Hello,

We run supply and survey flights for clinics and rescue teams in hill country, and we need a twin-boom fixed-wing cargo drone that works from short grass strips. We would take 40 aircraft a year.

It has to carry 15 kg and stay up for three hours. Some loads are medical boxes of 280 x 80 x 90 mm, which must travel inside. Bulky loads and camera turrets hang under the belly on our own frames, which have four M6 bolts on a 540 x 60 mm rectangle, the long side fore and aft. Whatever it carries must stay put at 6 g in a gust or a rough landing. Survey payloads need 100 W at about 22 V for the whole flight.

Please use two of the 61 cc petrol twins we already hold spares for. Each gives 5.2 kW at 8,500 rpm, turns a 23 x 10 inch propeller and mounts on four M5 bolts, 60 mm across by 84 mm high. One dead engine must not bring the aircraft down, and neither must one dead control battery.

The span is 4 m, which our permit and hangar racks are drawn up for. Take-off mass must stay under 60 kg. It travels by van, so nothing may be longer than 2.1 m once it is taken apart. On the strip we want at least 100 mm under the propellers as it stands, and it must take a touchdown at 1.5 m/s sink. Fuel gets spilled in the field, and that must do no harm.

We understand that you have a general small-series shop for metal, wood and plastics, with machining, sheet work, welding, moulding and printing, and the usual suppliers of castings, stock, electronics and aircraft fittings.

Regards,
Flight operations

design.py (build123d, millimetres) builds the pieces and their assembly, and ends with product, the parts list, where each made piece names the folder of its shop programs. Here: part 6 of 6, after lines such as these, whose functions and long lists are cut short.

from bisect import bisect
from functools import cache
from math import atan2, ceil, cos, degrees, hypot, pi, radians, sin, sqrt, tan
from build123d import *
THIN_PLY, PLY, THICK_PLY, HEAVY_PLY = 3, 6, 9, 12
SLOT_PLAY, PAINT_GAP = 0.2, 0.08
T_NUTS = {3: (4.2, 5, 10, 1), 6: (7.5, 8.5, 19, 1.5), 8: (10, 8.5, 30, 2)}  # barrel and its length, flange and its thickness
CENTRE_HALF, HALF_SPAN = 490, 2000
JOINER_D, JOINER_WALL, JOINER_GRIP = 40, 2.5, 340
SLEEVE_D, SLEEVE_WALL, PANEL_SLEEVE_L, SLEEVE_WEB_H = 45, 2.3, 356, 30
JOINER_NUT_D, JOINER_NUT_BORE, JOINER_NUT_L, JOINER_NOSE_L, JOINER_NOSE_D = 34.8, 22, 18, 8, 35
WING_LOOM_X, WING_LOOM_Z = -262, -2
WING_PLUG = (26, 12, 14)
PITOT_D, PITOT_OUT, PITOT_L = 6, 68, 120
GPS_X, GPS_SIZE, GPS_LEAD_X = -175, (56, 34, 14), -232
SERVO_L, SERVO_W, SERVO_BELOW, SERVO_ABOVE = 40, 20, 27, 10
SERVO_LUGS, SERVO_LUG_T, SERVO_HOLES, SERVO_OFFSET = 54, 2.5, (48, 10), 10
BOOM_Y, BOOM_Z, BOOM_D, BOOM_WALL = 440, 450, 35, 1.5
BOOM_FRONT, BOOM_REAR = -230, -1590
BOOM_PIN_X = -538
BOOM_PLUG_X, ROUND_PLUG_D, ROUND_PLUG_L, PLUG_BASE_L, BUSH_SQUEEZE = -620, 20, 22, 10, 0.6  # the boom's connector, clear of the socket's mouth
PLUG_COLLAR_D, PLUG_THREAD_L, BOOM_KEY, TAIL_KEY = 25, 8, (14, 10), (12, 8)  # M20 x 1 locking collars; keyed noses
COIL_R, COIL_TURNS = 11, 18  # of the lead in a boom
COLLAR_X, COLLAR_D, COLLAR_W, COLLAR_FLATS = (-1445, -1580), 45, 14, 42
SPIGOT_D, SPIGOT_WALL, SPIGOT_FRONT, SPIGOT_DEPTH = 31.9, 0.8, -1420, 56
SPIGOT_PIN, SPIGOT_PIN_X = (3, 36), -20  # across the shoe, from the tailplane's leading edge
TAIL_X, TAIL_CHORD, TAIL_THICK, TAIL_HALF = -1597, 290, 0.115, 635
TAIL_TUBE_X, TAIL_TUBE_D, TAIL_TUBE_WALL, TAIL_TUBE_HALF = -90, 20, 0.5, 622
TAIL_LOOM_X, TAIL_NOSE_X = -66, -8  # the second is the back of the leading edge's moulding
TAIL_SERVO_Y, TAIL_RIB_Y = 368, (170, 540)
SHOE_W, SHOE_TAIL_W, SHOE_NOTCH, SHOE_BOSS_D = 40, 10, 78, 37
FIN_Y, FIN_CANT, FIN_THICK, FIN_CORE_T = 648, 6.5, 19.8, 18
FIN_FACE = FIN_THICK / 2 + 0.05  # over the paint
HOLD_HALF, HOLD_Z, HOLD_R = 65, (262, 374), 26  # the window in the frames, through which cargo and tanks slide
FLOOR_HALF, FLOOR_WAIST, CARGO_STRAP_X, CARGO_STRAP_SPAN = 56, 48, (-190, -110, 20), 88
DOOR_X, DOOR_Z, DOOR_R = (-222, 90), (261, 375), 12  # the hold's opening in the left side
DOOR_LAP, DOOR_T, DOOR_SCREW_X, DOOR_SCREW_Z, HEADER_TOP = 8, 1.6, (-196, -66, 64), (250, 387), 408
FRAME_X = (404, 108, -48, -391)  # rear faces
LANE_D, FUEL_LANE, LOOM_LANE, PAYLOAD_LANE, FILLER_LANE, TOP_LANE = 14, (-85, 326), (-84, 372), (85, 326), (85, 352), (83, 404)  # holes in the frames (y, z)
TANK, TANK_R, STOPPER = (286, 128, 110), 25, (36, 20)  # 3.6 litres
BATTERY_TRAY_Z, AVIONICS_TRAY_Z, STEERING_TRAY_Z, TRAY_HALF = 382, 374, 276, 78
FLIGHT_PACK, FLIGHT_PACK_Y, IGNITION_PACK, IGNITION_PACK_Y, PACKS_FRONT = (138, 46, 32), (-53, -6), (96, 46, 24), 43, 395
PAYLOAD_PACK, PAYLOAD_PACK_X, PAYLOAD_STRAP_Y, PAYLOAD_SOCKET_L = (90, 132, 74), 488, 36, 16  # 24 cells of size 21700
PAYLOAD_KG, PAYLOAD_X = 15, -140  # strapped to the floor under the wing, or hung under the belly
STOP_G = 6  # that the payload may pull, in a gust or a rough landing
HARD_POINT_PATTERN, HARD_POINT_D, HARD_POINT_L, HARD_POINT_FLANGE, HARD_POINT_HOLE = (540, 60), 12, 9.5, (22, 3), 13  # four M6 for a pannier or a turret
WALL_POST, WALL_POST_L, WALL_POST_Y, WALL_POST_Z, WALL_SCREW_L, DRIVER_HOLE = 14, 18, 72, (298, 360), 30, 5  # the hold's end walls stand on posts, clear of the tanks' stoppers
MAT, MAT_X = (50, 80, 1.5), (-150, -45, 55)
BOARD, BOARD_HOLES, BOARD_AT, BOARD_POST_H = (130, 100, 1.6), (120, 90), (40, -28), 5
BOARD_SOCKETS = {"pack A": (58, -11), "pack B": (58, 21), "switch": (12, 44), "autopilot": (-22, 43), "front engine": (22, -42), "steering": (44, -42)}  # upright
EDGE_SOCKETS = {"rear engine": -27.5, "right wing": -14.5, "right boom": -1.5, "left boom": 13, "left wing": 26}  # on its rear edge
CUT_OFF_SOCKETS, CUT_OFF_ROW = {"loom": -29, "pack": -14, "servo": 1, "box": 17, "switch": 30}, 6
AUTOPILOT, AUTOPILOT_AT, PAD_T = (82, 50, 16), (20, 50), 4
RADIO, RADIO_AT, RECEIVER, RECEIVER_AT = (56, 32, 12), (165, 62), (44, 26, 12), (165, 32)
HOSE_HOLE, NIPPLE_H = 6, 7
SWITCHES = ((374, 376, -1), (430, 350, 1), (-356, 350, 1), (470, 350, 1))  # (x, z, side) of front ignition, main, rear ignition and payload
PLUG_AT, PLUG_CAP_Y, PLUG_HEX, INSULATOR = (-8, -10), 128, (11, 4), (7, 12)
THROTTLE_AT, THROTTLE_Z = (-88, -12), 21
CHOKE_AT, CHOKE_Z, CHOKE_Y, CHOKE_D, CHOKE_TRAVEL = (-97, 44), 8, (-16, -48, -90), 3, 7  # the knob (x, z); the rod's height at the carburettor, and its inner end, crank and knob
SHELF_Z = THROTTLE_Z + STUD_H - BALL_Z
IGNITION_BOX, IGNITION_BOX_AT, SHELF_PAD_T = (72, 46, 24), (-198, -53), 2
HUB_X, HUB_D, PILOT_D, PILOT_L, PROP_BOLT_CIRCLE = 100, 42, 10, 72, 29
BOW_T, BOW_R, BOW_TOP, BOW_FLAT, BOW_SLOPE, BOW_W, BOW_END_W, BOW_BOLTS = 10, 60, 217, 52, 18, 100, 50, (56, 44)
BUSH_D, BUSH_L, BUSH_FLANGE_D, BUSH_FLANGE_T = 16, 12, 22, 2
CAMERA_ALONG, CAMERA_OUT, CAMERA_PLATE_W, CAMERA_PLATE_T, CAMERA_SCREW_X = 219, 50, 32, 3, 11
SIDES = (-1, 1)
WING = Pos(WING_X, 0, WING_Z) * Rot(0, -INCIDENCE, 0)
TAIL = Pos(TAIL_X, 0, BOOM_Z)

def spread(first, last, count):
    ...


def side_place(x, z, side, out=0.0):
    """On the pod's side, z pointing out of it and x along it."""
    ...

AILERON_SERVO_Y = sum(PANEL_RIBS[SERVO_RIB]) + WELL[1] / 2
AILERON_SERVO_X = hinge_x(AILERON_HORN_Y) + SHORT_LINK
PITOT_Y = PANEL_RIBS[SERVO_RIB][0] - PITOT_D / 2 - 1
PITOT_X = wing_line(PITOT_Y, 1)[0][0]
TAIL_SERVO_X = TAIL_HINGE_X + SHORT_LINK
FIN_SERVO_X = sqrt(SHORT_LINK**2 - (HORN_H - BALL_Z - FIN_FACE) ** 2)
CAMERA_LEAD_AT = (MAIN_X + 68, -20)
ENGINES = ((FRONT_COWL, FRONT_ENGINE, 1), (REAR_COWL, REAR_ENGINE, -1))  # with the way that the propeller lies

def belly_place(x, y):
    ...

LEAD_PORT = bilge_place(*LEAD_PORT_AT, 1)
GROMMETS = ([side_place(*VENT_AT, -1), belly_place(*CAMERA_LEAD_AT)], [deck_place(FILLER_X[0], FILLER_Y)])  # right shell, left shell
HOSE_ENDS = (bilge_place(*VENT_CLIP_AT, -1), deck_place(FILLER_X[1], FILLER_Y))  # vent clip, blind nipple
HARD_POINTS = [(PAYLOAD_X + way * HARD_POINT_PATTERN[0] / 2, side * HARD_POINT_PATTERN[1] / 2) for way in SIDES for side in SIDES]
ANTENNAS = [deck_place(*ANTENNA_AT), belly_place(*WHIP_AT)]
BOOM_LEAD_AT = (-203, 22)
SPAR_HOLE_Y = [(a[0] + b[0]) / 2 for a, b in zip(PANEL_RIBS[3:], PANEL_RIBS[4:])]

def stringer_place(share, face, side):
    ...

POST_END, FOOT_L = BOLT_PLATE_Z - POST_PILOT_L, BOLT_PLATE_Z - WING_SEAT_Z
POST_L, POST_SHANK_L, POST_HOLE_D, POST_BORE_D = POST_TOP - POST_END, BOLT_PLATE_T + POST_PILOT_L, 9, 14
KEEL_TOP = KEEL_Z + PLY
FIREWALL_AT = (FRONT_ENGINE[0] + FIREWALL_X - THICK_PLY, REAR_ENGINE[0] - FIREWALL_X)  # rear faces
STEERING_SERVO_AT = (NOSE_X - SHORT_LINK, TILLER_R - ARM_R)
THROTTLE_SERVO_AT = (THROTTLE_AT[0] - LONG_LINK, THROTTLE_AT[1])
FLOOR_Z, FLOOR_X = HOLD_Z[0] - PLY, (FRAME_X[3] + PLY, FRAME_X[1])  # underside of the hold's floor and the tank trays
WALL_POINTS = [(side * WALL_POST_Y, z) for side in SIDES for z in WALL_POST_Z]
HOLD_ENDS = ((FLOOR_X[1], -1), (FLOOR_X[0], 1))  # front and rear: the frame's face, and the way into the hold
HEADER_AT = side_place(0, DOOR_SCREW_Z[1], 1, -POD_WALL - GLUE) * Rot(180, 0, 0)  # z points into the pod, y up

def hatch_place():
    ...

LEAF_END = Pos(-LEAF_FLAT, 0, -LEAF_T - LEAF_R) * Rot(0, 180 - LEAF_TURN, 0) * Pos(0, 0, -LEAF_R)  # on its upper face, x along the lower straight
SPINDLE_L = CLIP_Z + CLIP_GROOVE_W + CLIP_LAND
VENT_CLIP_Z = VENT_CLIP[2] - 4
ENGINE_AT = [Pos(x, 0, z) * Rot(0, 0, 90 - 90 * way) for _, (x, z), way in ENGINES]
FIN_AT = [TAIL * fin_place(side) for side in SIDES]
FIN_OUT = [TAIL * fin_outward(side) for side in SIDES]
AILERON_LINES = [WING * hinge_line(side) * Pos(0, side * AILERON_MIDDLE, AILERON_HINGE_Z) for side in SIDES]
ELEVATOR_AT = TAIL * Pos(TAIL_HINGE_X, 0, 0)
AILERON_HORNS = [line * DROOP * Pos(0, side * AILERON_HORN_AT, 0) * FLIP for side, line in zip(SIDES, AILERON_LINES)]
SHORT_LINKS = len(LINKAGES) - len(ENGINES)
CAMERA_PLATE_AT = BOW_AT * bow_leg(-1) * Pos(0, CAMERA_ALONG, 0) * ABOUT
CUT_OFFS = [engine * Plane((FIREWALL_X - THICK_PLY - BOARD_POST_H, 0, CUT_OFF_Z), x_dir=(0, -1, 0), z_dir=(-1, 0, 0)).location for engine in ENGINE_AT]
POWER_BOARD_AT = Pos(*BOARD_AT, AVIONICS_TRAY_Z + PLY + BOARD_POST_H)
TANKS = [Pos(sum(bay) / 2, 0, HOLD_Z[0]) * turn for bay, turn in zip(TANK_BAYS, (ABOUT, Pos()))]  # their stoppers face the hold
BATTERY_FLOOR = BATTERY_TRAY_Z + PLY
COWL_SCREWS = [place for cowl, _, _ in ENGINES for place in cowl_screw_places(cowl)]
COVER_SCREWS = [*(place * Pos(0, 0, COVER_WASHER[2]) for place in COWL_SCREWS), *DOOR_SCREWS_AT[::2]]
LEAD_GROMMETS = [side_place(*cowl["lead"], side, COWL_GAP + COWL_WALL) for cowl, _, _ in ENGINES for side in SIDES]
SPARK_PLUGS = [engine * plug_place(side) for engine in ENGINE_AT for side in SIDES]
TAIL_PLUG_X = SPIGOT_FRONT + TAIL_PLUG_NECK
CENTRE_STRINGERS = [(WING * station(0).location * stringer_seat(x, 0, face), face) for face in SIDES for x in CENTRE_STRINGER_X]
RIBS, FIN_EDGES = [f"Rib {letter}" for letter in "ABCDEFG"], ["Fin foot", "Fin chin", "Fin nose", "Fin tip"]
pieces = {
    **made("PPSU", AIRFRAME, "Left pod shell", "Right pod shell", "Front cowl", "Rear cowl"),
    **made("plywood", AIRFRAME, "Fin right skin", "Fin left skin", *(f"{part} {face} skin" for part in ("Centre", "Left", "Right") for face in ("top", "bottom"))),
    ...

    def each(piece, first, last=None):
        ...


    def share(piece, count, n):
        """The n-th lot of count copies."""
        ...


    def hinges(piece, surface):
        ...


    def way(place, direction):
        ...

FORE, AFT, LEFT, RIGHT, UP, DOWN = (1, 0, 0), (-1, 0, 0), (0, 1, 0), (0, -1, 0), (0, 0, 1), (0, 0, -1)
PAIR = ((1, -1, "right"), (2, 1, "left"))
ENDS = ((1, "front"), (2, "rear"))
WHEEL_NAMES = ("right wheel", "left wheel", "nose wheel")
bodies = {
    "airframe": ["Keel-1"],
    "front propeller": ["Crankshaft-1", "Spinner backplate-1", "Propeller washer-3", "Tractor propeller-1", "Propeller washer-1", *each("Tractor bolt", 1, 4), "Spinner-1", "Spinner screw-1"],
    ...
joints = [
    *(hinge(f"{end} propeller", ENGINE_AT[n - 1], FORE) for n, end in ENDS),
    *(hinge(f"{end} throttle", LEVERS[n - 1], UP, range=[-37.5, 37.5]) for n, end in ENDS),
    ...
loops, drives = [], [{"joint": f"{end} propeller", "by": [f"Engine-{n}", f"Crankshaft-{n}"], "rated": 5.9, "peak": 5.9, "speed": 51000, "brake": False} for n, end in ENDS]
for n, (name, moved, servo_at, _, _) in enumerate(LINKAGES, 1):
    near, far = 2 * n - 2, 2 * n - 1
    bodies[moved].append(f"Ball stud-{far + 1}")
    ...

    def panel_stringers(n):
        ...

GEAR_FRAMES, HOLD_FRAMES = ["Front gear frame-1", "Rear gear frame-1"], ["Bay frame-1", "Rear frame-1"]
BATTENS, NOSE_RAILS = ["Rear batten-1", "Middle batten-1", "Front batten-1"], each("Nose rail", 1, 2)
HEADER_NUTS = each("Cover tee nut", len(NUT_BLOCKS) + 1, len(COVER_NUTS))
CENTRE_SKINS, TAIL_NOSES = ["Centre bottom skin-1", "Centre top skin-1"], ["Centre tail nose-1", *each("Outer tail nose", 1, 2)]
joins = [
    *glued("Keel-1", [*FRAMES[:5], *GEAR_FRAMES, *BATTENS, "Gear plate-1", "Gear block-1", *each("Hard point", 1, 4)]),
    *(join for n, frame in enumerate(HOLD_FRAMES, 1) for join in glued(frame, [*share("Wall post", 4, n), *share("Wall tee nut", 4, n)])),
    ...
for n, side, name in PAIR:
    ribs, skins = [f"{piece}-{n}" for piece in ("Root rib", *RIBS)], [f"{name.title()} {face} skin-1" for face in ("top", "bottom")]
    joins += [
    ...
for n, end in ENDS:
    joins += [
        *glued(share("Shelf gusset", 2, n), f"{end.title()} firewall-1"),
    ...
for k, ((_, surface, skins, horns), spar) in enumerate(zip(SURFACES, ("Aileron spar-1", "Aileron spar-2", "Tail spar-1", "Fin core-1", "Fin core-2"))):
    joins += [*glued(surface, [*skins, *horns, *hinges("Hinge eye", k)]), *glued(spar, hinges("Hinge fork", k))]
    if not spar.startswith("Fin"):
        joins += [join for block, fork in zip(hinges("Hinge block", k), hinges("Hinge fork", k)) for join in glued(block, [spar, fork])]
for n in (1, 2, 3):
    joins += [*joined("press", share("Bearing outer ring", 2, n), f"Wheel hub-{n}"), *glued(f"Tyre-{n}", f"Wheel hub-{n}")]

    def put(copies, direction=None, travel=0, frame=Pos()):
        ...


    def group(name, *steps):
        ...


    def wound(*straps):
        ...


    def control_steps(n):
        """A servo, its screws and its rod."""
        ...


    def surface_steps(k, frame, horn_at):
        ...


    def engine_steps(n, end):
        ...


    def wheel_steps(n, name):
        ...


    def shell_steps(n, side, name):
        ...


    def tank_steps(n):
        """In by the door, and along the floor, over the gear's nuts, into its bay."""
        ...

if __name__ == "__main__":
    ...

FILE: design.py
    def hold_frame_group(n, end):
        inward = (HOLD_ENDS[n - 1][1], 0, 0)
        return group(f"{end} hold frame", put(HOLD_FRAMES[n - 1]), put(share("Wall post", 4, n), inward, 10), put(share("Wall tee nut", 4, n), -Vector(inward), 10))

    def wall_steps(n):
        """Each half comes in by the door and along the middle of the hold, and drops into the floor."""
        x, inward = HOLD_ENDS[n - 1]
        slide = DOOR_X[inward < 0] + inward * 3 * DOOR_R - x - inward * (WALL_POST_L + PLY + 1)
        path = lambda side: [[0, 0, PLY + T_NUTS[6][3] + SLOT_PLAY], [inward * (PLY + 1), 0, 0], [0, -side * (WALL_POST_Y + WALL_POST / 2) / 2, 0], [slide, 0, 0], [0, 160, 0]]
        screw_path = lambda y, z: [[inward * (WALL_SCREW_L + SLOT_PLAY), 0, 0], [0, -y, sum(DOOR_Z) / 2 - z], [slide, 0, 0], [0, 160, 0]]
        return [
            *({"put": [copy], "path": path(side)} for copy, side in zip(share("Hold wall", 2, n), SIDES)),
            *({"put": [copy], "path": screw_path(*point)} for copy, point in zip(share("Wall screw", 4, n), WALL_POINTS)),
        ]

    def tank_tray_group(n):
        return group(f"tank tray {n}", put(f"Tank tray-{n}"), put(share("Tank hoop", 2, n), UP, 10))

    def boom_box_steps(n, side, name):
        out = (0, side, 0)
        return [
            group(f"{name} boom box", put(f"Boom rib-{n}"), put(share("Boom ring", 2, n), out, 10), put(f"End rib-{n}", out, 10), put(f"Wing receptacle-{n}", out, 20)),
            put(f"@{name} boom box", UP, 80, WING),
        ]

    def panel_steps(n, side, name):
        inboard, line = (0, -side, 0), AILERON_LINES[n - 1]
        return [
            group(
                f"{name} panel",
                put(f"Root rib-{n}"),
                put([f"Main spar-{n}", f"Front spar-{n}"], DOWN, 80, WING),
                put([f"{piece}-{n}" for piece in RIBS], UP, 80, WING),
                put(share("Sleeve web", 2, n), UP, 50, WING),
                put(f"Panel sleeve-{n}", inboard, PANEL_SLEEVE_L + 5),
                put([f"Dowel-{n}", f"Wing plug-{n}"], inboard, 20),
                *(put(copy, (0, 0, face), 10, WING) for copy, face in zip(share("Panel cap", 2, n), SIDES)),
                *(put(copy, (0, -side * face, 0), 10, WING * stringer_place(at, face, side)) for copy, (at, face) in panel_stringers(n)),
                put(f"Aileron spar-{n}", AFT, 90, line),
                put(hinges("Hinge block", n - 1), FORE, 5, line),
                put(f"Servo well-{n}", DOWN, 40, WING),
                *([put("Pitot probe-1", inboard, 10)] if side > 0 else []),
                put(f"{name.title()} wing nose-1", FORE, PITOT_OUT + 20, WING),
                put(f"{name.title()} bottom skin-1", DOWN, 50, WING),
                put(f"{name.title()} top skin-1", UP, 50, WING),
                put(f"Tip rib-{n}", (0, side, 0), 10),
                *surface_steps(n - 1, line, AILERON_HORNS[n - 1]),
                *control_steps(n),
            ),
            group(f"{name} joiner", put(f"Joiner-{n}"), *(put(copy, (0, side * end, 0), JOINER_NUT_L + 2) for copy, end in zip(share("Joiner nut", 2, n), SIDES))),
            put(f"@{name} joiner", (0, side, 0), JOINER_GRIP + JOINER_NOSE_L + 5),
            put(f"Joiner screw-{2 * n - 1}", DOWN, 25, WING),
            put(f"@{name} panel", (0, side, 0), JOINER_GRIP + JOINER_NOSE_L + 5),
            put(f"Joiner screw-{2 * n}", DOWN, 25, WING),
        ]

    def half_tail_steps(n, side, name):
        out = (0, side, 0)
        return [
            put(f"Tail rib-{3 * n - 2}", out, TAIL_TUBE_HALF - TAIL_RIB_Y[0] + 5),
            put(f"Tail rib-{3 * n - 1}", out, 280),
            put(f"Boom shoe-{n}", out, 210),
            put(f"Tail rib-{3 * n}", out, 90),
            put(f"{name.title()} tail tip-1", out, 15),
            put(share("Fin insert", 2, n), UP, 10, FIN_OUT[n - 1]),
            put(f"Tail spigot-{n}", FORE, 70),
            put(f"Spigot pin-{n}", out, SHOE_W),
            put(f"Tail plug-{n}", FORE, PLUG_BASE_L + 2),
            put(f"Tail receptacle-{n}", FORE, PLUG_THREAD_L + 2),
            put(f"Servo well-{n + 2}", UP, 35),
        ]

    def fin_steps(n, name):
        frame, outward = FIN_AT[n - 1], FIN_OUT[n - 1]
        edges = [put(f"{piece}-{n}", DOWN, FIN_THICK + 5, frame) for piece in FIN_EDGES]
        return [
            group(f"{name} fin", put(f"Fin core-{n}"), put(f"Fin right skin-{n}", UP, 15, frame), *edges, put(f"Fin left skin-{n}", DOWN, 15, frame), *surface_steps(n + 2, frame, outward)),
            put(f"@{name} fin", UP, 20, outward),
            put(share("Fin screw", 2, n), UP, 35, outward),
            *control_steps(n + 4),
        ]

    def boom_steps(n, side, name):
        return [
            group(f"{name} boom plug", put(f"Boom plug-{n}"), put(f"Plug bush-{n}", AFT, PLUG_BASE_L + 2), put(f"Boom receptacle-{n}", FORE, PLUG_THREAD_L + 2)),
            group(f"{name} boom", put(f"Boom-{n}"), put(f"@{name} boom plug", FORE, BOOM_FRONT - BOOM_PLUG_X + ROUND_PLUG_L + 2)),
            put(f"@{name} boom", AFT, 340),
            put(f"Boom pin-{n}", (0, side, 0), 65),
            put(f"Boom pin nut-{n}", (0, -side, 0), 10),
            *(put(copy, AFT, x - BOOM_REAR + COLLAR_W) for copy, x in zip(share("Boom collar", 2, n), COLLAR_X)),
        ]

    def both(steps):
        return [step for n, side, name in PAIR for step in steps(n, side, name)]

    order = [
        put("Keel-1"),
        put(["Gear plate-1", *BATTENS], DOWN, 12),
        put(["Gear block-1", *each("Hard point", 1, 4)], UP, 12),
        *(tank_tray_group(n) for n, _ in ENDS),
        *(hold_frame_group(n, end) for n, end in ENDS),
        group(
            "pod frame",
            put("Hold floor-1"),
            put("Nut plate-1", UP, 12),
            put(each("Gear tee nut", 1, 4), UP, 12),
            *({"put": [copy], "path": [[0, 0, -HOLD_R], [reach, 0, 0]]} for copy, reach in zip(GEAR_FRAMES, (370, -90))),
            put("Wing frame-1", RIGHT, 160),
            *(put(copies, FORE, 12) for copies in ("Avionics tray-1", "@front hold frame", "@tank tray 1", "Battery tray-1", "Front frame-1", ["Steering tray-1", *NOSE_RAILS], "Front firewall-1")),
            *(put(copy, AFT, 12) for copy in ("@rear hold frame", "@tank tray 2", "Rear firewall-1")),
        ),
        put("@pod frame", UP, 40),
        put(each("Longeron", 1, 4), FORE, FIREWALL_AT[0] - FIREWALL_AT[1] + 20),
        group("wing plate", put("Wing plate-1"), put(each("Wing tee nut", 1, 4), DOWN, 12, WING)),
        put("@wing plate", UP, 15),
        group("door header", put("Door header-1"), put(HEADER_NUTS, UP, 8, HEADER_AT)),
        put("@door header", LEFT, 20),
        group("steering block", put("Steering block-1"), put("Steering bush-1", DOWN, BUSH_L + 2), put("Steering bush-2", UP, BUSH_L + 2)),
        put("@steering block", UP, 250),
        put(each("Firewall washer", 9, 12), FORE, 10),
        put(each("Block screw", 1, 4), FORE, 25),
        put("Payload socket-1", AFT, PAYLOAD_SOCKET_L + 4),
        put("Steering spindle-1", DOWN, SPINDLE_L),
        put("Tiller-1", UP, 15),
        put("Tiller screw-1", RIGHT, 10),
        put("Spindle clip-1", AFT, 14),
        *control_steps(SHORT_LINKS),
        put([*each("Board spacer", 1, 4), "Autopilot pad-1"], UP, 80),
        put(["Power board-1", "Autopilot-1"], UP, 80),
        put(each("Board screw", 1, 4), UP, 16),
        put([*each("Flight pack", 1, 2), "Ignition pack-1", "Radio-1", "Receiver-1"], UP, 60),
        put("Ignition pack-2", UP, 60),
        *wound(*each("Flight pack strap", 1, 2), "Ignition pack strap-1"),
        *both(shell_steps),
        put("Whip antenna-1", UP, 10, ANTENNAS[1]),
        {"put": ["Antenna nut-2"], "path": [way(ANTENNAS[1], (0, 0, -10)), [0, 0, 50], [-60, 0, 0], [0, 160, 0]]},
        *(step for n, _ in ENDS for step in tank_steps(n)),
        *(step for n, _ in ENDS for step in wall_steps(n)),
        {"put": each("Cargo mat", 1, len(MAT_X)), "path": [[0, 0, 10], [0, 160, 0]]},
        *wound(*each("Cargo strap", 1, len(CARGO_STRAP_X))),
        *(step for n, end in ENDS for step in engine_steps(n, end)),
        put("Gear bow-1", DOWN, 20),
        put(each("Gear washer", 1, 4), DOWN, 10),
        put(each("Gear bolt", 1, 4), DOWN, 70),
        group("camera", put("Camera plate-1"), put("Camera-1", UP, 10, CAMERA_PLATE_AT), put("Camera screw-1", DOWN, 12, CAMERA_PLATE_AT)),
        put("@camera", UP, 10, CAMERA_PLATE_AT),
        put(each("Camera plate screw", 1, 2), UP, 12, CAMERA_PLATE_AT),
        group("nose leaf", put("Nose leaf-1"), put("Nose fork-1", UP, 40, LEAF_END), put(each("Fork bolt", 1, 2), DOWN, 20, LEAF_END), put(each("Fork nut", 1, 2), UP, 10, LEAF_END)),
        put("@nose leaf", DOWN, 10),
        put(each("Leaf screw", 1, 2), DOWN, 15),
        *(step for n, name in enumerate(WHEEL_NAMES, 1) for step in wheel_steps(n, name)),
        put(["Front cowl-1", "Rear cowl-1"], UP, 200),
        *(put(f"Plug cap-{n}", UP, INSULATOR[1] + 2, place) for n, place in enumerate(SPARK_PLUGS, 1)),
        *(put(f"Lead grommet-{n}", UP, 6, place) for n, place in enumerate(LEAD_GROMMETS, 1)),
        put("Payload door-1", LEFT, 20),
        put("Door grommet-1", UP, 6, LEAD_PORT),
        *(put(f"Cover washer-{n}", UP, 5, place) for n, place in enumerate(COWL_SCREWS, 1)),
        *(put(f"Cover screw-{n}", UP, 16, place) for n, place in enumerate(COVER_SCREWS, 1)),
        put(each("Header screw", 1, len(DOOR_SCREW_X)), DOWN, 20, HEADER_AT),
        group(
            "centre wing",
            put("Inner rib-1"),
            put(each("Bolt plate", 1, 2), LEFT, 10),
            put("Inner rib-2", LEFT, 10),
            put(["Centre spar-1", "Centre rear spar-1"], DOWN, 80, WING),
            put(each("Middle rib", 1, 2), UP, 80, WING),
            *both(boom_box_steps),
            put("Centre sleeve-1", LEFT, 2 * CENTRE_HALF + 5),
            put(each("Stop pin", 1, 2), UP, SLEEVE_D + 5, WING),
            *(put(f"Centre stringer-{n}", (0, face, 0), 10, place) for n, (place, face) in enumerate(CENTRE_STRINGERS, 1)),
            *(put(f"Centre cap-{n}", (0, 0, face), 10, WING) for n, face in enumerate(SIDES, 1)),
            put(each("Wing post", 1, 4), UP, POST_L, WING),
            put(each("Post foot", 1, 4), DOWN, FOOT_L, WING),
            put("Centre wing nose-1", FORE, 15, WING),
            put("Centre bottom skin-1", DOWN, 50, WING),
            put("Centre top skin-1", UP, 50, WING),
            put(each("Boom socket", 1, 2), AFT, 340),
            put(each("Boom fairing", 1, 2), AFT, 330),
            put(["Wing fairing-1", "Satellite antenna-1"], UP, 30),
        ),
        put("@centre wing", UP, 90),
        put(each("Wing bolt", 1, 4), UP, 70, WING),
        *both(boom_steps),
        group(
            "tail",
            put("Tail tube-1"),
            *both(half_tail_steps),
            put("Tail spar-1", AFT, 15),
            put(hinges("Hinge block", 2), UP, 25),
            put(TAIL_NOSES, FORE, 15),
            put("Tail bottom skin-1", DOWN, 30),
            put("Tail top skin-1", UP, 30),
            *surface_steps(2, ELEVATOR_AT, ELEVATOR_AT),
            *control_steps(3),
            *control_steps(4),
            *both(lambda n, side, name: fin_steps(n, name)),
        ),
        put("@tail", AFT, TAIL_PLUG_X + ROUND_PLUG_L - BOOM_REAR + 5),
        put(each("Collar bolt", 1, 4), UP, 55),
        put(each("Collar nut", 1, 4), DOWN, 10),
        *both(panel_steps),
        *(put(copies, FORE, PILOT_L + 5) for copies in ("Spinner backplate-1", "Propeller washer-3", "Tractor propeller-1", "Propeller washer-1", each("Tractor bolt", 1, 4), "Spinner-1", "Spinner screw-1")),
        *(put(copies, AFT, PILOT_L + 5) for copies in ("Pusher propeller-1", "Propeller washer-2", each("Pusher bolt", 1, 4))),
        group("hatch", put("Hatch-1"), put("Hatch latch-1", DOWN, 18, hatch_place())),
        put("@hatch", UP, 20),
    ]

    # ------------------------------------------------------------ Cables and hoses
    # Servo rail, 7 V, 49 A with all servos stalled: two 7.4 V 8 Ah flight packs, each through 4 mm2 leads, thinly insulated for 200 C, and its own 60 A fuse and 60 A ideal diode, then the power board's main switch.
    #   That switch is on unless the left front rocker is closed, so a bouncing contact or a broken lead leaves the aircraft powered.
    #   The rail feeds nine servos (5.2 A each at stall, driver and potentiometer inside; one pulse output of the autopilot each), each through its own 7 A fuse, 0.5 mm2 cores and 8 A plugs:
    #   ailerons by the wing leads and wing plugs, elevator and rudders by the boom leads, boom plugs and tail plugs (a pair of power pins each), steering by its own lead, throttles by the engine looms and cut-off boards.
    # 5 V rail, 3 A: the step-down converter on the power board, which has its own fuse and switch from the packs, by the autopilot's ribbon. The autopilot passes it on to radio, receiver, satellite antenna, pitot probe and camera.
    # Payload rail, 21.6 V, 15 A: the pack behind the front firewall (390 Wh, 3 hours at 110 W), through its own fuse and the switch that its rocker works, to the socket in the hold.
    #   The lead of an outside load reaches that socket through the door's port, where its own grommet replaces the closed one.
    # Ignition rails, 7.4 V, 1 A each: an engine's own 4 Ah pack, whose XT30 meets an extension lead under the hatch, through its rocker switch and the transistor of its cut-off board, to its ignition box.
    #   The autopilot holds that transistor on through an optocoupler, so either the rocker or the autopilot stops the engine. The box reads the Hall sensor and fires both plugs;
    #   its speed output goes back to the autopilot through a second optocoupler and the engine loom.
    # Petrol: both carburettors' pumps draw from the front tank, which draws on the rear one, so the rear tank always empties first and the balance never moves aft.
    #   Both are filled by the hose that is parked on the deck, and breathe by the one whose open end is clipped under the right bilge.

    def run(d, finish, through):
        return {"d": d, "finish": finish, "through": [["airframe", [round(c, 2) for c in point], [round(c, 3) for c in leg]] for point, leg in through]}

    def cable(d, finish, *corners):
        """A run through corners, which it rounds at three and a half diameters."""
        points = [Vector(corner) for corner in corners]
        legs = [(b - a).normalized() for a, b in zip(points, points[1:])]
        through = [(points[0], legs[0])]
        for corner, before, after in zip(points[1:], legs, legs[1:]):
            reach = 3.5 * d * tan(radians(before.get_angle(after)) / 2)
            through += [(corner - before * reach, before), (corner + after * reach, after)]
        return run(d, finish, [*through, (points[-1], legs[-1])])

    def coiled(d, front, rear, y):
        """Along a boom. Drawn out, it is longer than the boom, so that both its connectors come out at once."""
        lead_in, rise = 12 * d, (front - rear - 24 * d) / COIL_TURNS / (2 * pi)
        turns = [(Vector(front - lead_in - rise * a, y + COIL_R * cos(a), BOOM_Z + COIL_R * sin(a)), Vector(-rise, -COIL_R * sin(a), COIL_R * cos(a)).normalized()) for a in spread(0, 2 * pi * COIL_TURNS, 4 * COIL_TURNS + 1)]
        return run(d, LEAD, [((front, y, BOOM_Z), AFT), *turns, ((rear, y, BOOM_Z), AFT)])

    def twin(d, *corners):
        """A red and a black core side by side."""
        points = [Vector(corner) for corner in corners]
        ends = {0: (points[1] - points[0]).normalized(), len(points) - 1: (points[-1] - points[-2]).normalized()}
        shifts = [Vector(1, 1, 1) * 0.4 * d] * len(points)
        shifts = [shift - ends[k] * shift.dot(ends[k]) if k in ends else shift for k, shift in enumerate(shifts)]
        return [cable(d, finish, *(point + shift * side for point, shift in zip(points, shifts))) for finish, side in zip((LEAD, "red rubber"), SIDES)]

    def on(frame, *points):
        return [(frame * Pos(point)).position for point in points]

    def socket_run(name, height):
        """Up from a socket of the power board."""
        foot = on(POWER_BOARD_AT, (*BOARD_SOCKETS[name], 12))[0]
        return [foot, Vector(foot.X, foot.Y, height)]

    def edge_run(name):
        """From a socket on the board's rear edge, through the wing frame."""
        mouth = on(POWER_BOARD_AT, (-BOARD[0] / 2, EDGE_SOCKETS[name], 5.5))[0]
        return [mouth, Vector(FRAME_X[2] - 20, mouth.Y, mouth.Z)]

    def riser(x, y, z):
        """From under the wing plate up into the wing; x and y from the middle of the hole."""
        return on(WING, (WING_LOOM_X + x + 60, 2 * y, -38), (WING_LOOM_X + x, y, -38), (WING_LOOM_X + x, y, z))

    def cut_off_run(k, name, back):
        """Into a socket of a cut-off board."""
        return on(CUT_OFFS[k], (CUT_OFF_SOCKETS[name], CUT_OFF_ROW, back), (CUT_OFF_SOCKETS[name], CUT_OFF_ROW, 9))

    def switch_run(k, height):
        foot = (side_place(*SWITCHES[k]) * Pos(0, 0, -14)).position + Vector(0, 0, 2.4)
        return [foot, Vector(foot.X, foot.Y, height)]

    LEAD, HOSE, BRAID = "black rubber", "#d9c23a plastic", "#b4b8bd plastic"
    (FUEL_Y, FUEL_Z), (LOOM_Y, LOOM_Z), (TOP_Y, TOP_Z) = FUEL_LANE, LOOM_LANE, TOP_LANE
    PILOT_REAR, PILOT_FRONT, PILOT_TOP = AUTOPILOT_AT[0] - AUTOPILOT[0] / 2, AUTOPILOT_AT[0] + AUTOPILOT[0] / 2, AVIONICS_TRAY_Z + PLY + PAD_T + AUTOPILOT[2]
    PILOT_Z, PACK_REAR, GEAR_TOP = PILOT_TOP - AUTOPILOT[2] / 2, PACKS_FRONT - FLIGHT_PACK[0], BATTERY_FLOOR + RADIO[2]
    IGNITION_SIDE, PAYLOAD_SIDE = IGNITION_PACK_Y + IGNITION_PACK[1] / 2, PAYLOAD_PACK[1] / 2
    FRONT_PORT_X, REAR_PORT_X = ((place * Pos(TANK[0] / 2 + STOPPER[1] - 3.5, 0, 0)).position.X for place in TANKS)
    PORT_MIDDLE, PORT_R = HOLD_Z[0] + TANK[2] / 2, STOPPER[0] / 2
    RECEPTACLE_Y, PLUG_Y, CAMERA_SIDE = CENTRE_HALF - WING_PLUG[2], CENTRE_HALF + WING_PLUG[2], BOW_W / 2 + 3

    def port(x, side, up):
        """On the side of a tank's stopper, so far over its middle."""
        return x, side * sqrt(PORT_R**2 - up**2), PORT_MIDDLE + up

    def rear_lane(y, z):
        """From the avionics bay along the hold's ceiling; y and z from the middle of the holes."""
        return (-150, LOOM_Y + y, LOOM_Z + z), (-400, LOOM_Y + y, LOOM_Z + z)

    def carburettor(k):
        return on(ENGINE_AT[k], *((THROTTLE_AT[0] + 8, THROTTLE_AT[1], z) for z in (-54, -17)))

    cables = [
        *(core for name, y in zip(("pack A", "pack B"), FLIGHT_PACK_Y) for core in twin(3.5, *socket_run(name, 414), (PACK_REAR - 40, y + 16, 410), (PACK_REAR, y + 16, 410))),
        *twin(3, (PAYLOAD_PACK_X, PAYLOAD_SIDE, 330), (PAYLOAD_PACK_X, PAYLOAD_LANE[0], 330), (430, *PAYLOAD_LANE), (FRAME_X[1] + PAYLOAD_SOCKET_L, *PAYLOAD_LANE)),
        cable(2, LEAD, *switch_run(3, 364), (490, 76, 364), (504, 76, 364), (504, PAYLOAD_SIDE, 364)),
        cable(3, "grey rubber", *socket_run("autopilot", 412), (30, 44, 412), (30, 44, PILOT_TOP)),
        cable(3, LEAD, *socket_run("switch", 416), (110, 50, 416), (200, 74, 416), (370, TOP_Y - 2, TOP_Z + 3), (420, TOP_Y - 2, TOP_Z + 3), (432, 74, 392), (432, 74, 368), switch_run(1, 0)[0]),
        cable(3, LEAD, *socket_run("steering", 412), (130, -68, 412), (230, -TOP_Y - 2, TOP_Z - 3), (420, -TOP_Y - 2, TOP_Z - 3), (438, -76, 385), (438, -76, 294), (438, -60, 262), (438, STEERING_SERVO_AT[1] - SERVO_W / 2, 262)),
        cable(4, LEAD, *socket_run("front engine", 417), (130, -68, 417), (230, -TOP_Y, TOP_Z + 3), (436, -TOP_Y, TOP_Z + 3), (436, 29, 407), cut_off_run(0, "loom", 0)[1]),
        cable(3, LEAD, *switch_run(0, 403), (394, -TOP_Y + 3, TOP_Z - 2), (425, -TOP_Y + 3, TOP_Z - 2), *cut_off_run(0, "switch", 50)),
        *twin(1.8, (310, IGNITION_SIDE, 404), (310, 74, 404), (262, 74, 404), (262, TOP_Y + 6, 404), (380, TOP_Y + 2, TOP_Z - 2), (425, TOP_Y + 2, TOP_Z - 2), *cut_off_run(0, "pack", 50)),
        cable(4, LEAD, *edge_run("rear engine"), *rear_lane(3, -2), (-470, -80, 380), (-560, -60, 415), *cut_off_run(1, "loom", 45)),
        *twin(1.8, (PACK_REAR - 54, 24, 406), (130, 24, 406), (20, 0, 408), (-15, -46, 404), (-30, -61, 391), (-66, -61, 390), *rear_lane(1, 3.5), (-470, -80, 387), (-560, -50, 420), *cut_off_run(1, "pack", 45)),
        cable(3, LEAD, switch_run(2, 0)[0], (-410, *FILLER_LANE), (-470, 74, 376), (-560, 60, 410), *cut_off_run(1, "switch", 45)),
        *(cable(3, LEAD, (PILOT_FRONT, y, PILOT_Z), (76, y, PILOT_Z), (96, y, 401), (118, y, 401), (128, y, GEAR_TOP - 5), (x - size[0] / 2, y, GEAR_TOP - 5)) for (x, y), size in ((RADIO_AT, RADIO), (RECEIVER_AT, RECEIVER))),
        cable(2.5, "#b08d57 plastic", *on(ANTENNAS[0], (0, 0, -9.3), (0, 20, -9.3)), (300, 28, 420), (270, 60, 417), (184, RADIO_AT[1], 417), (184, RADIO_AT[1], GEAR_TOP)),
        cable(2.5, "#b08d57 plastic", *on(ANTENNAS[1], (0, 0, -5), (0, 0, -19)), (74, -52, 238), (74, -79, 285), (74, -79, 340), (74, -81, 362), (74, -81, 421), (130, 0, 421), (154, RECEIVER_AT[1], 421), (154, RECEIVER_AT[1], GEAR_TOP)),
        cable(3, LEAD, (48, 34, PILOT_TOP), (48, 34, 420), (48, -81, 420), (48, -81, 362), (48, -79, 340), (48, -79, 285), (48, -52, 238), (10, CAMERA_LEAD_AT[1], 241), (-180, CAMERA_LEAD_AT[1], 241), *on(belly_place(*CAMERA_LEAD_AT), (0, 0, -21), (0, 0, 14)), *on(CAMERA_PLATE_AT, (CAMERA_SIDE, CAMERA_ALONG - 20, -4), (40, 80, -2), (CAMERA_OUT, 34, 9), (CAMERA_OUT, 9, 9))),
        cable(3, LEAD, (PILOT_REAR, 32, PILOT_Z), (FRAME_X[2] - 20, 32, PILOT_Z), *riser(8.5, 0, 6), *on(WING, (GPS_LEAD_X - 3, 0, 30), (GPS_LEAD_X, 0, 55), (GPS_X - GPS_SIZE[0] / 2, 0, 55))),
        cable(3, LEAD, (PILOT_REAR, 42, PILOT_Z), (FRAME_X[2] - 20, 42, PILOT_Z), *riser(-1, 0, 8), *on(WING, (WING_LOOM_X + 6, 240, 8), (WING_LOOM_X + 6, 400, 1), (WING_LOOM_X + 6, RECEPTACLE_Y, WING_LOOM_Z))),
        cable(3, LEAD, *on(WING, (WING_LOOM_X + 6, PLUG_Y, WING_LOOM_Z), (-228, 640, 12), (-228, SPAR_HOLE_Y[1], 12), (-70, SPAR_HOLE_Y[1], 7), (PITOT_X - 40, PITOT_Y - 30, 0), (PITOT_X - 40, PITOT_Y - 4, 0))),
        cable(6, HOSE, port(FRONT_PORT_X, -1, 9), (FRONT_PORT_X, FUEL_Y - 2.5, FUEL_Z), (440, FUEL_Y, FUEL_Z), (584, FUEL_Y, FUEL_Z), (600, -60, 358), *carburettor(0)),
        cable(6, HOSE, port(FRONT_PORT_X, -1, 1), (FRONT_PORT_X, FUEL_Y, PORT_MIDDLE + 1), (-20, FUEL_Y, FUEL_Z + 3.3), (-410, FUEL_Y, FUEL_Z + 3.3), (-600, FUEL_Y, FUEL_Z), (-708, FUEL_Y, FUEL_Z), *carburettor(1)),
        cable(6, HOSE, port(FRONT_PORT_X, -1, -7), (FRONT_PORT_X, FUEL_Y, PORT_MIDDLE - 7), (-20, FUEL_Y, FUEL_Z - 3.3), (REAR_PORT_X, FUEL_Y, FUEL_Z - 3.3), port(REAR_PORT_X, -1, FUEL_Z - 3.3 - PORT_MIDDLE)),
        cable(4, "#2f8fd0 plastic", port(FRONT_PORT_X, 1, 9), (FRONT_PORT_X, 50, PORT_MIDDLE + 9), (FRONT_PORT_X, FILLER_LANE[0] + 1, FILLER_LANE[1]), (310, *FILLER_LANE), (336, 92, 356), (352, 92, 417), *on(GROMMETS[1][0], (0, 0, -16), (0, 0, 25)), *on(HOSE_ENDS[1], (0, 0, 25), (0, 0, NIPPLE_H))),
        cable(4, "white plastic", (REAR_PORT_X, 0, PORT_MIDDLE + PORT_R), (REAR_PORT_X, 0, 382), (REAR_PORT_X, LOOM_Y - 3, 382), (-340, LOOM_Y - 3, LOOM_Z - 1), (-200, LOOM_Y - 3, LOOM_Z - 1), *on(GROMMETS[0][0], (-40, 0, -17), (0, 0, -17), (0, 0, 17)), (-80, -116, 336), (-40, -107, 300), *on(HOSE_ENDS[0], (-24, 0, VENT_CLIP_Z), (16, 0, VENT_CLIP_Z), (28, 0, VENT_CLIP_Z + 12))),
    ]
    for side, name in zip(SIDES, ("right", "left")):
        boom_y, servo_end = side * BOOM_Y, AILERON_SERVO_X + SERVO_OFFSET + SERVO_L / 2
        down_boom = lambda out: on(TAIL, (SPIGOT_FRONT - PLUG_BASE_L - TAIL_X, boom_y + side * out * 6, 7), (SPIGOT_PIN_X - 6, boom_y + side * out * 6, 7), (-46, boom_y + side * out * 4, out * 2))
        cables += [
            cable(4, LEAD, *edge_run(f"{name} wing"), *riser(-7, side * 4, 2), *on(WING, (WING_LOOM_X - 6, side * 400, 1), (WING_LOOM_X - 6, side * RECEPTACLE_Y, WING_LOOM_Z))),
            cable(3, LEAD, *on(WING, (WING_LOOM_X - 6, side * PLUG_Y, WING_LOOM_Z), (-244, side * 640, 12), (-244, side * AILERON_SERVO_Y, 11), (servo_end, side * AILERON_SERVO_Y, 11))),
            cable(4, LEAD, *edge_run(f"{name} boom"), *riser(3, side * 6, 18), *on(WING, (-230, side * 260, 18), (BOOM_LEAD_AT[0], side * 360, BOOM_LEAD_AT[1]), (BOOM_LEAD_AT[0] + 1, boom_y, 24)), (BOOM_FRONT, boom_y, BOOM_Z - 2),
                  *((x, boom_y, BOOM_Z - 8) for x in (BOOM_FRONT - 60, BOOM_PIN_X - 15)), *((BOOM_PLUG_X + ROUND_PLUG_L + out, boom_y, BOOM_Z) for out in (12, 0))),
            coiled(4, BOOM_PLUG_X - ROUND_PLUG_L, TAIL_PLUG_X + ROUND_PLUG_L, boom_y),
            cable(3, LEAD, *down_boom(1), *on(TAIL, (TAIL_LOOM_X, boom_y + side * 2, 2), (TAIL_LOOM_X, boom_y - side * 30, 0), (-76, side * (TAIL_SERVO_Y + 8), -12.6), (-98, side * TAIL_SERVO_Y, -12.6), (TAIL_SERVO_X + SERVO_OFFSET + SERVO_L / 2, side * TAIL_SERVO_Y, -8))),
            cable(3, LEAD, *down_boom(-1), *on(TAIL, (TAIL_LOOM_X, boom_y - side * 2, -2), (TAIL_LOOM_X + 2, side * 552, -2), (-76, side * 566, -12.6), (-102, side * 574, -12.6)), *on(FIN_OUT[(side + 1) // 2], (FIN_SERVO_X + SERVO_OFFSET, 0, -60), (FIN_SERVO_X + SERVO_OFFSET, 0, FIN_FACE - SERVO_BELOW))),
        ]
    for k, (frame, (cowl, (x, z), heading)) in enumerate(zip(ENGINE_AT, ENGINES)):
        hole_x, hole_z, box_front = heading * (cowl["lead"][0] - x), cowl["lead"][1] - z, IGNITION_BOX_AT[0] + IGNITION_BOX[0] / 2
        plug_lead = lambda side: [(PLUG_AT[0] - 32, side * PLUG_CAP_Y, PLUG_AT[1]), (hole_x + 4, side * PLUG_CAP_Y, hole_z), (hole_x + 4, side * 86, hole_z + 2)]
        cables += [
            cable(5, BRAID, *on(frame, *plug_lead(-1), (-116, -66, 24), (box_front, -66, 22))),
            cable(5, BRAID, *on(frame, *plug_lead(1), (-116, 68, 30), (-156, 60, 52), (-172, IGNITION_BOX_AT[1], 52), (-172, IGNITION_BOX_AT[1], SHELF_Z + SHELF_PAD_T + IGNITION_BOX[2]))),
            cable(2.5, LEAD, *on(frame, (70, 0, -26), (70, 0, -40), (-50, 0, -40), (-72, 4, -40), (-82, -8, -58), (-95, -56, -56), (-100, -58, 22), (box_front, -56, 21))),
            cable(2.5, LEAD, *on(frame, (-168, IGNITION_BOX_AT[1] + IGNITION_BOX[1] / 2, 17), (-168, -CUT_OFF_SOCKETS["box"], 17)), *cut_off_run(k, "box", 29)),
            cable(3, LEAD, *on(frame, (THROTTLE_SERVO_AT[0] + SERVO_L / 2 - SERVO_OFFSET, THROTTLE_SERVO_AT[1], -15), (-184, THROTTLE_SERVO_AT[1], -15)), *cut_off_run(k, "servo", 22)),
        ]

    product = {
        "name": "Twin-boom push-pull cargo drone",
        "yearly": 40,
        "pieces": pieces,
        "bodies": bodies,
        "joins": joins,
        "joints": joints,
        "stops": [{"joint": f"{end} choke", "at": at, "between": [f"Choke rod-{n}", f"Engine-{n}"]} for n, end in ENDS for at in (0, CHOKE_TRAVEL)],
        "loops": loops,
        "drives": drives,
        "tools": [{"on": "Hold floor-1", "at": [PAYLOAD_X, 0, HOLD_Z[0]], "payload_kg": PAYLOAD_KG}],
        "carries": [{"on": ["Hold floor-1"], "newtons": round(PAYLOAD_KG * 9.81)}],
        "balances": True,
        "rolls": {"along": list(FORE), "wheels": [[name, f"Tyre-{n}"] for n, name in enumerate(WHEEL_NAMES, 1)]},
        "cables": cables,
        "order": order,
        "spec": {
            "grams": 29000,
            "volts": 7.4,
            "mates": [[copy, "M6"] for copy in each("Hard point", 1, 4)],
            "loads": [
                {"on": "Hard point-1", "newtons": round(PAYLOAD_KG * 9.81 * STOP_G / len(HARD_POINTS)), "way": list(DOWN), "at": [*HARD_POINTS[0], KEEL_TOP - HARD_POINT_L]},
                {"on": "Hold wall-1", "newtons": round(PAYLOAD_KG * 9.81 * STOP_G / 2), "way": list(FORE), "at": [FLOOR_X[1] - WALL_POST_L - PLY, -HOLD_HALF / 2, sum(HOLD_Z) / 2]},
            ],
        },
        "show": [
            {"move": {"front propeller": 360, "rear propeller": 360, "right aileron": 20, "left aileron": -15, "elevator": 20, "right rudder": 25, "left rudder": 25, "nose leg": -30, "front throttle": -35, "rear throttle": -35}, "seconds": 1.5},
            {"move": {"front propeller": 900, "rear propeller": 900, "right aileron": -15, "left aileron": 20, "elevator": -20, "right rudder": -25, "left rudder": -25, "nose leg": 30}, "seconds": 1.5},
            {"move": {"front propeller": 1440, "rear propeller": 1440, "right aileron": 0, "left aileron": 0, "elevator": 0, "right rudder": 0, "left rudder": 0, "nose leg": 0, "front throttle": 35, "rear throttle": 35}, "seconds": 1},
            {"move": {"front propeller": 3600, "rear propeller": 3600, "elevator": 12, "roll": 1200}, "seconds": 2.5, "steady": True},
        ],
    }
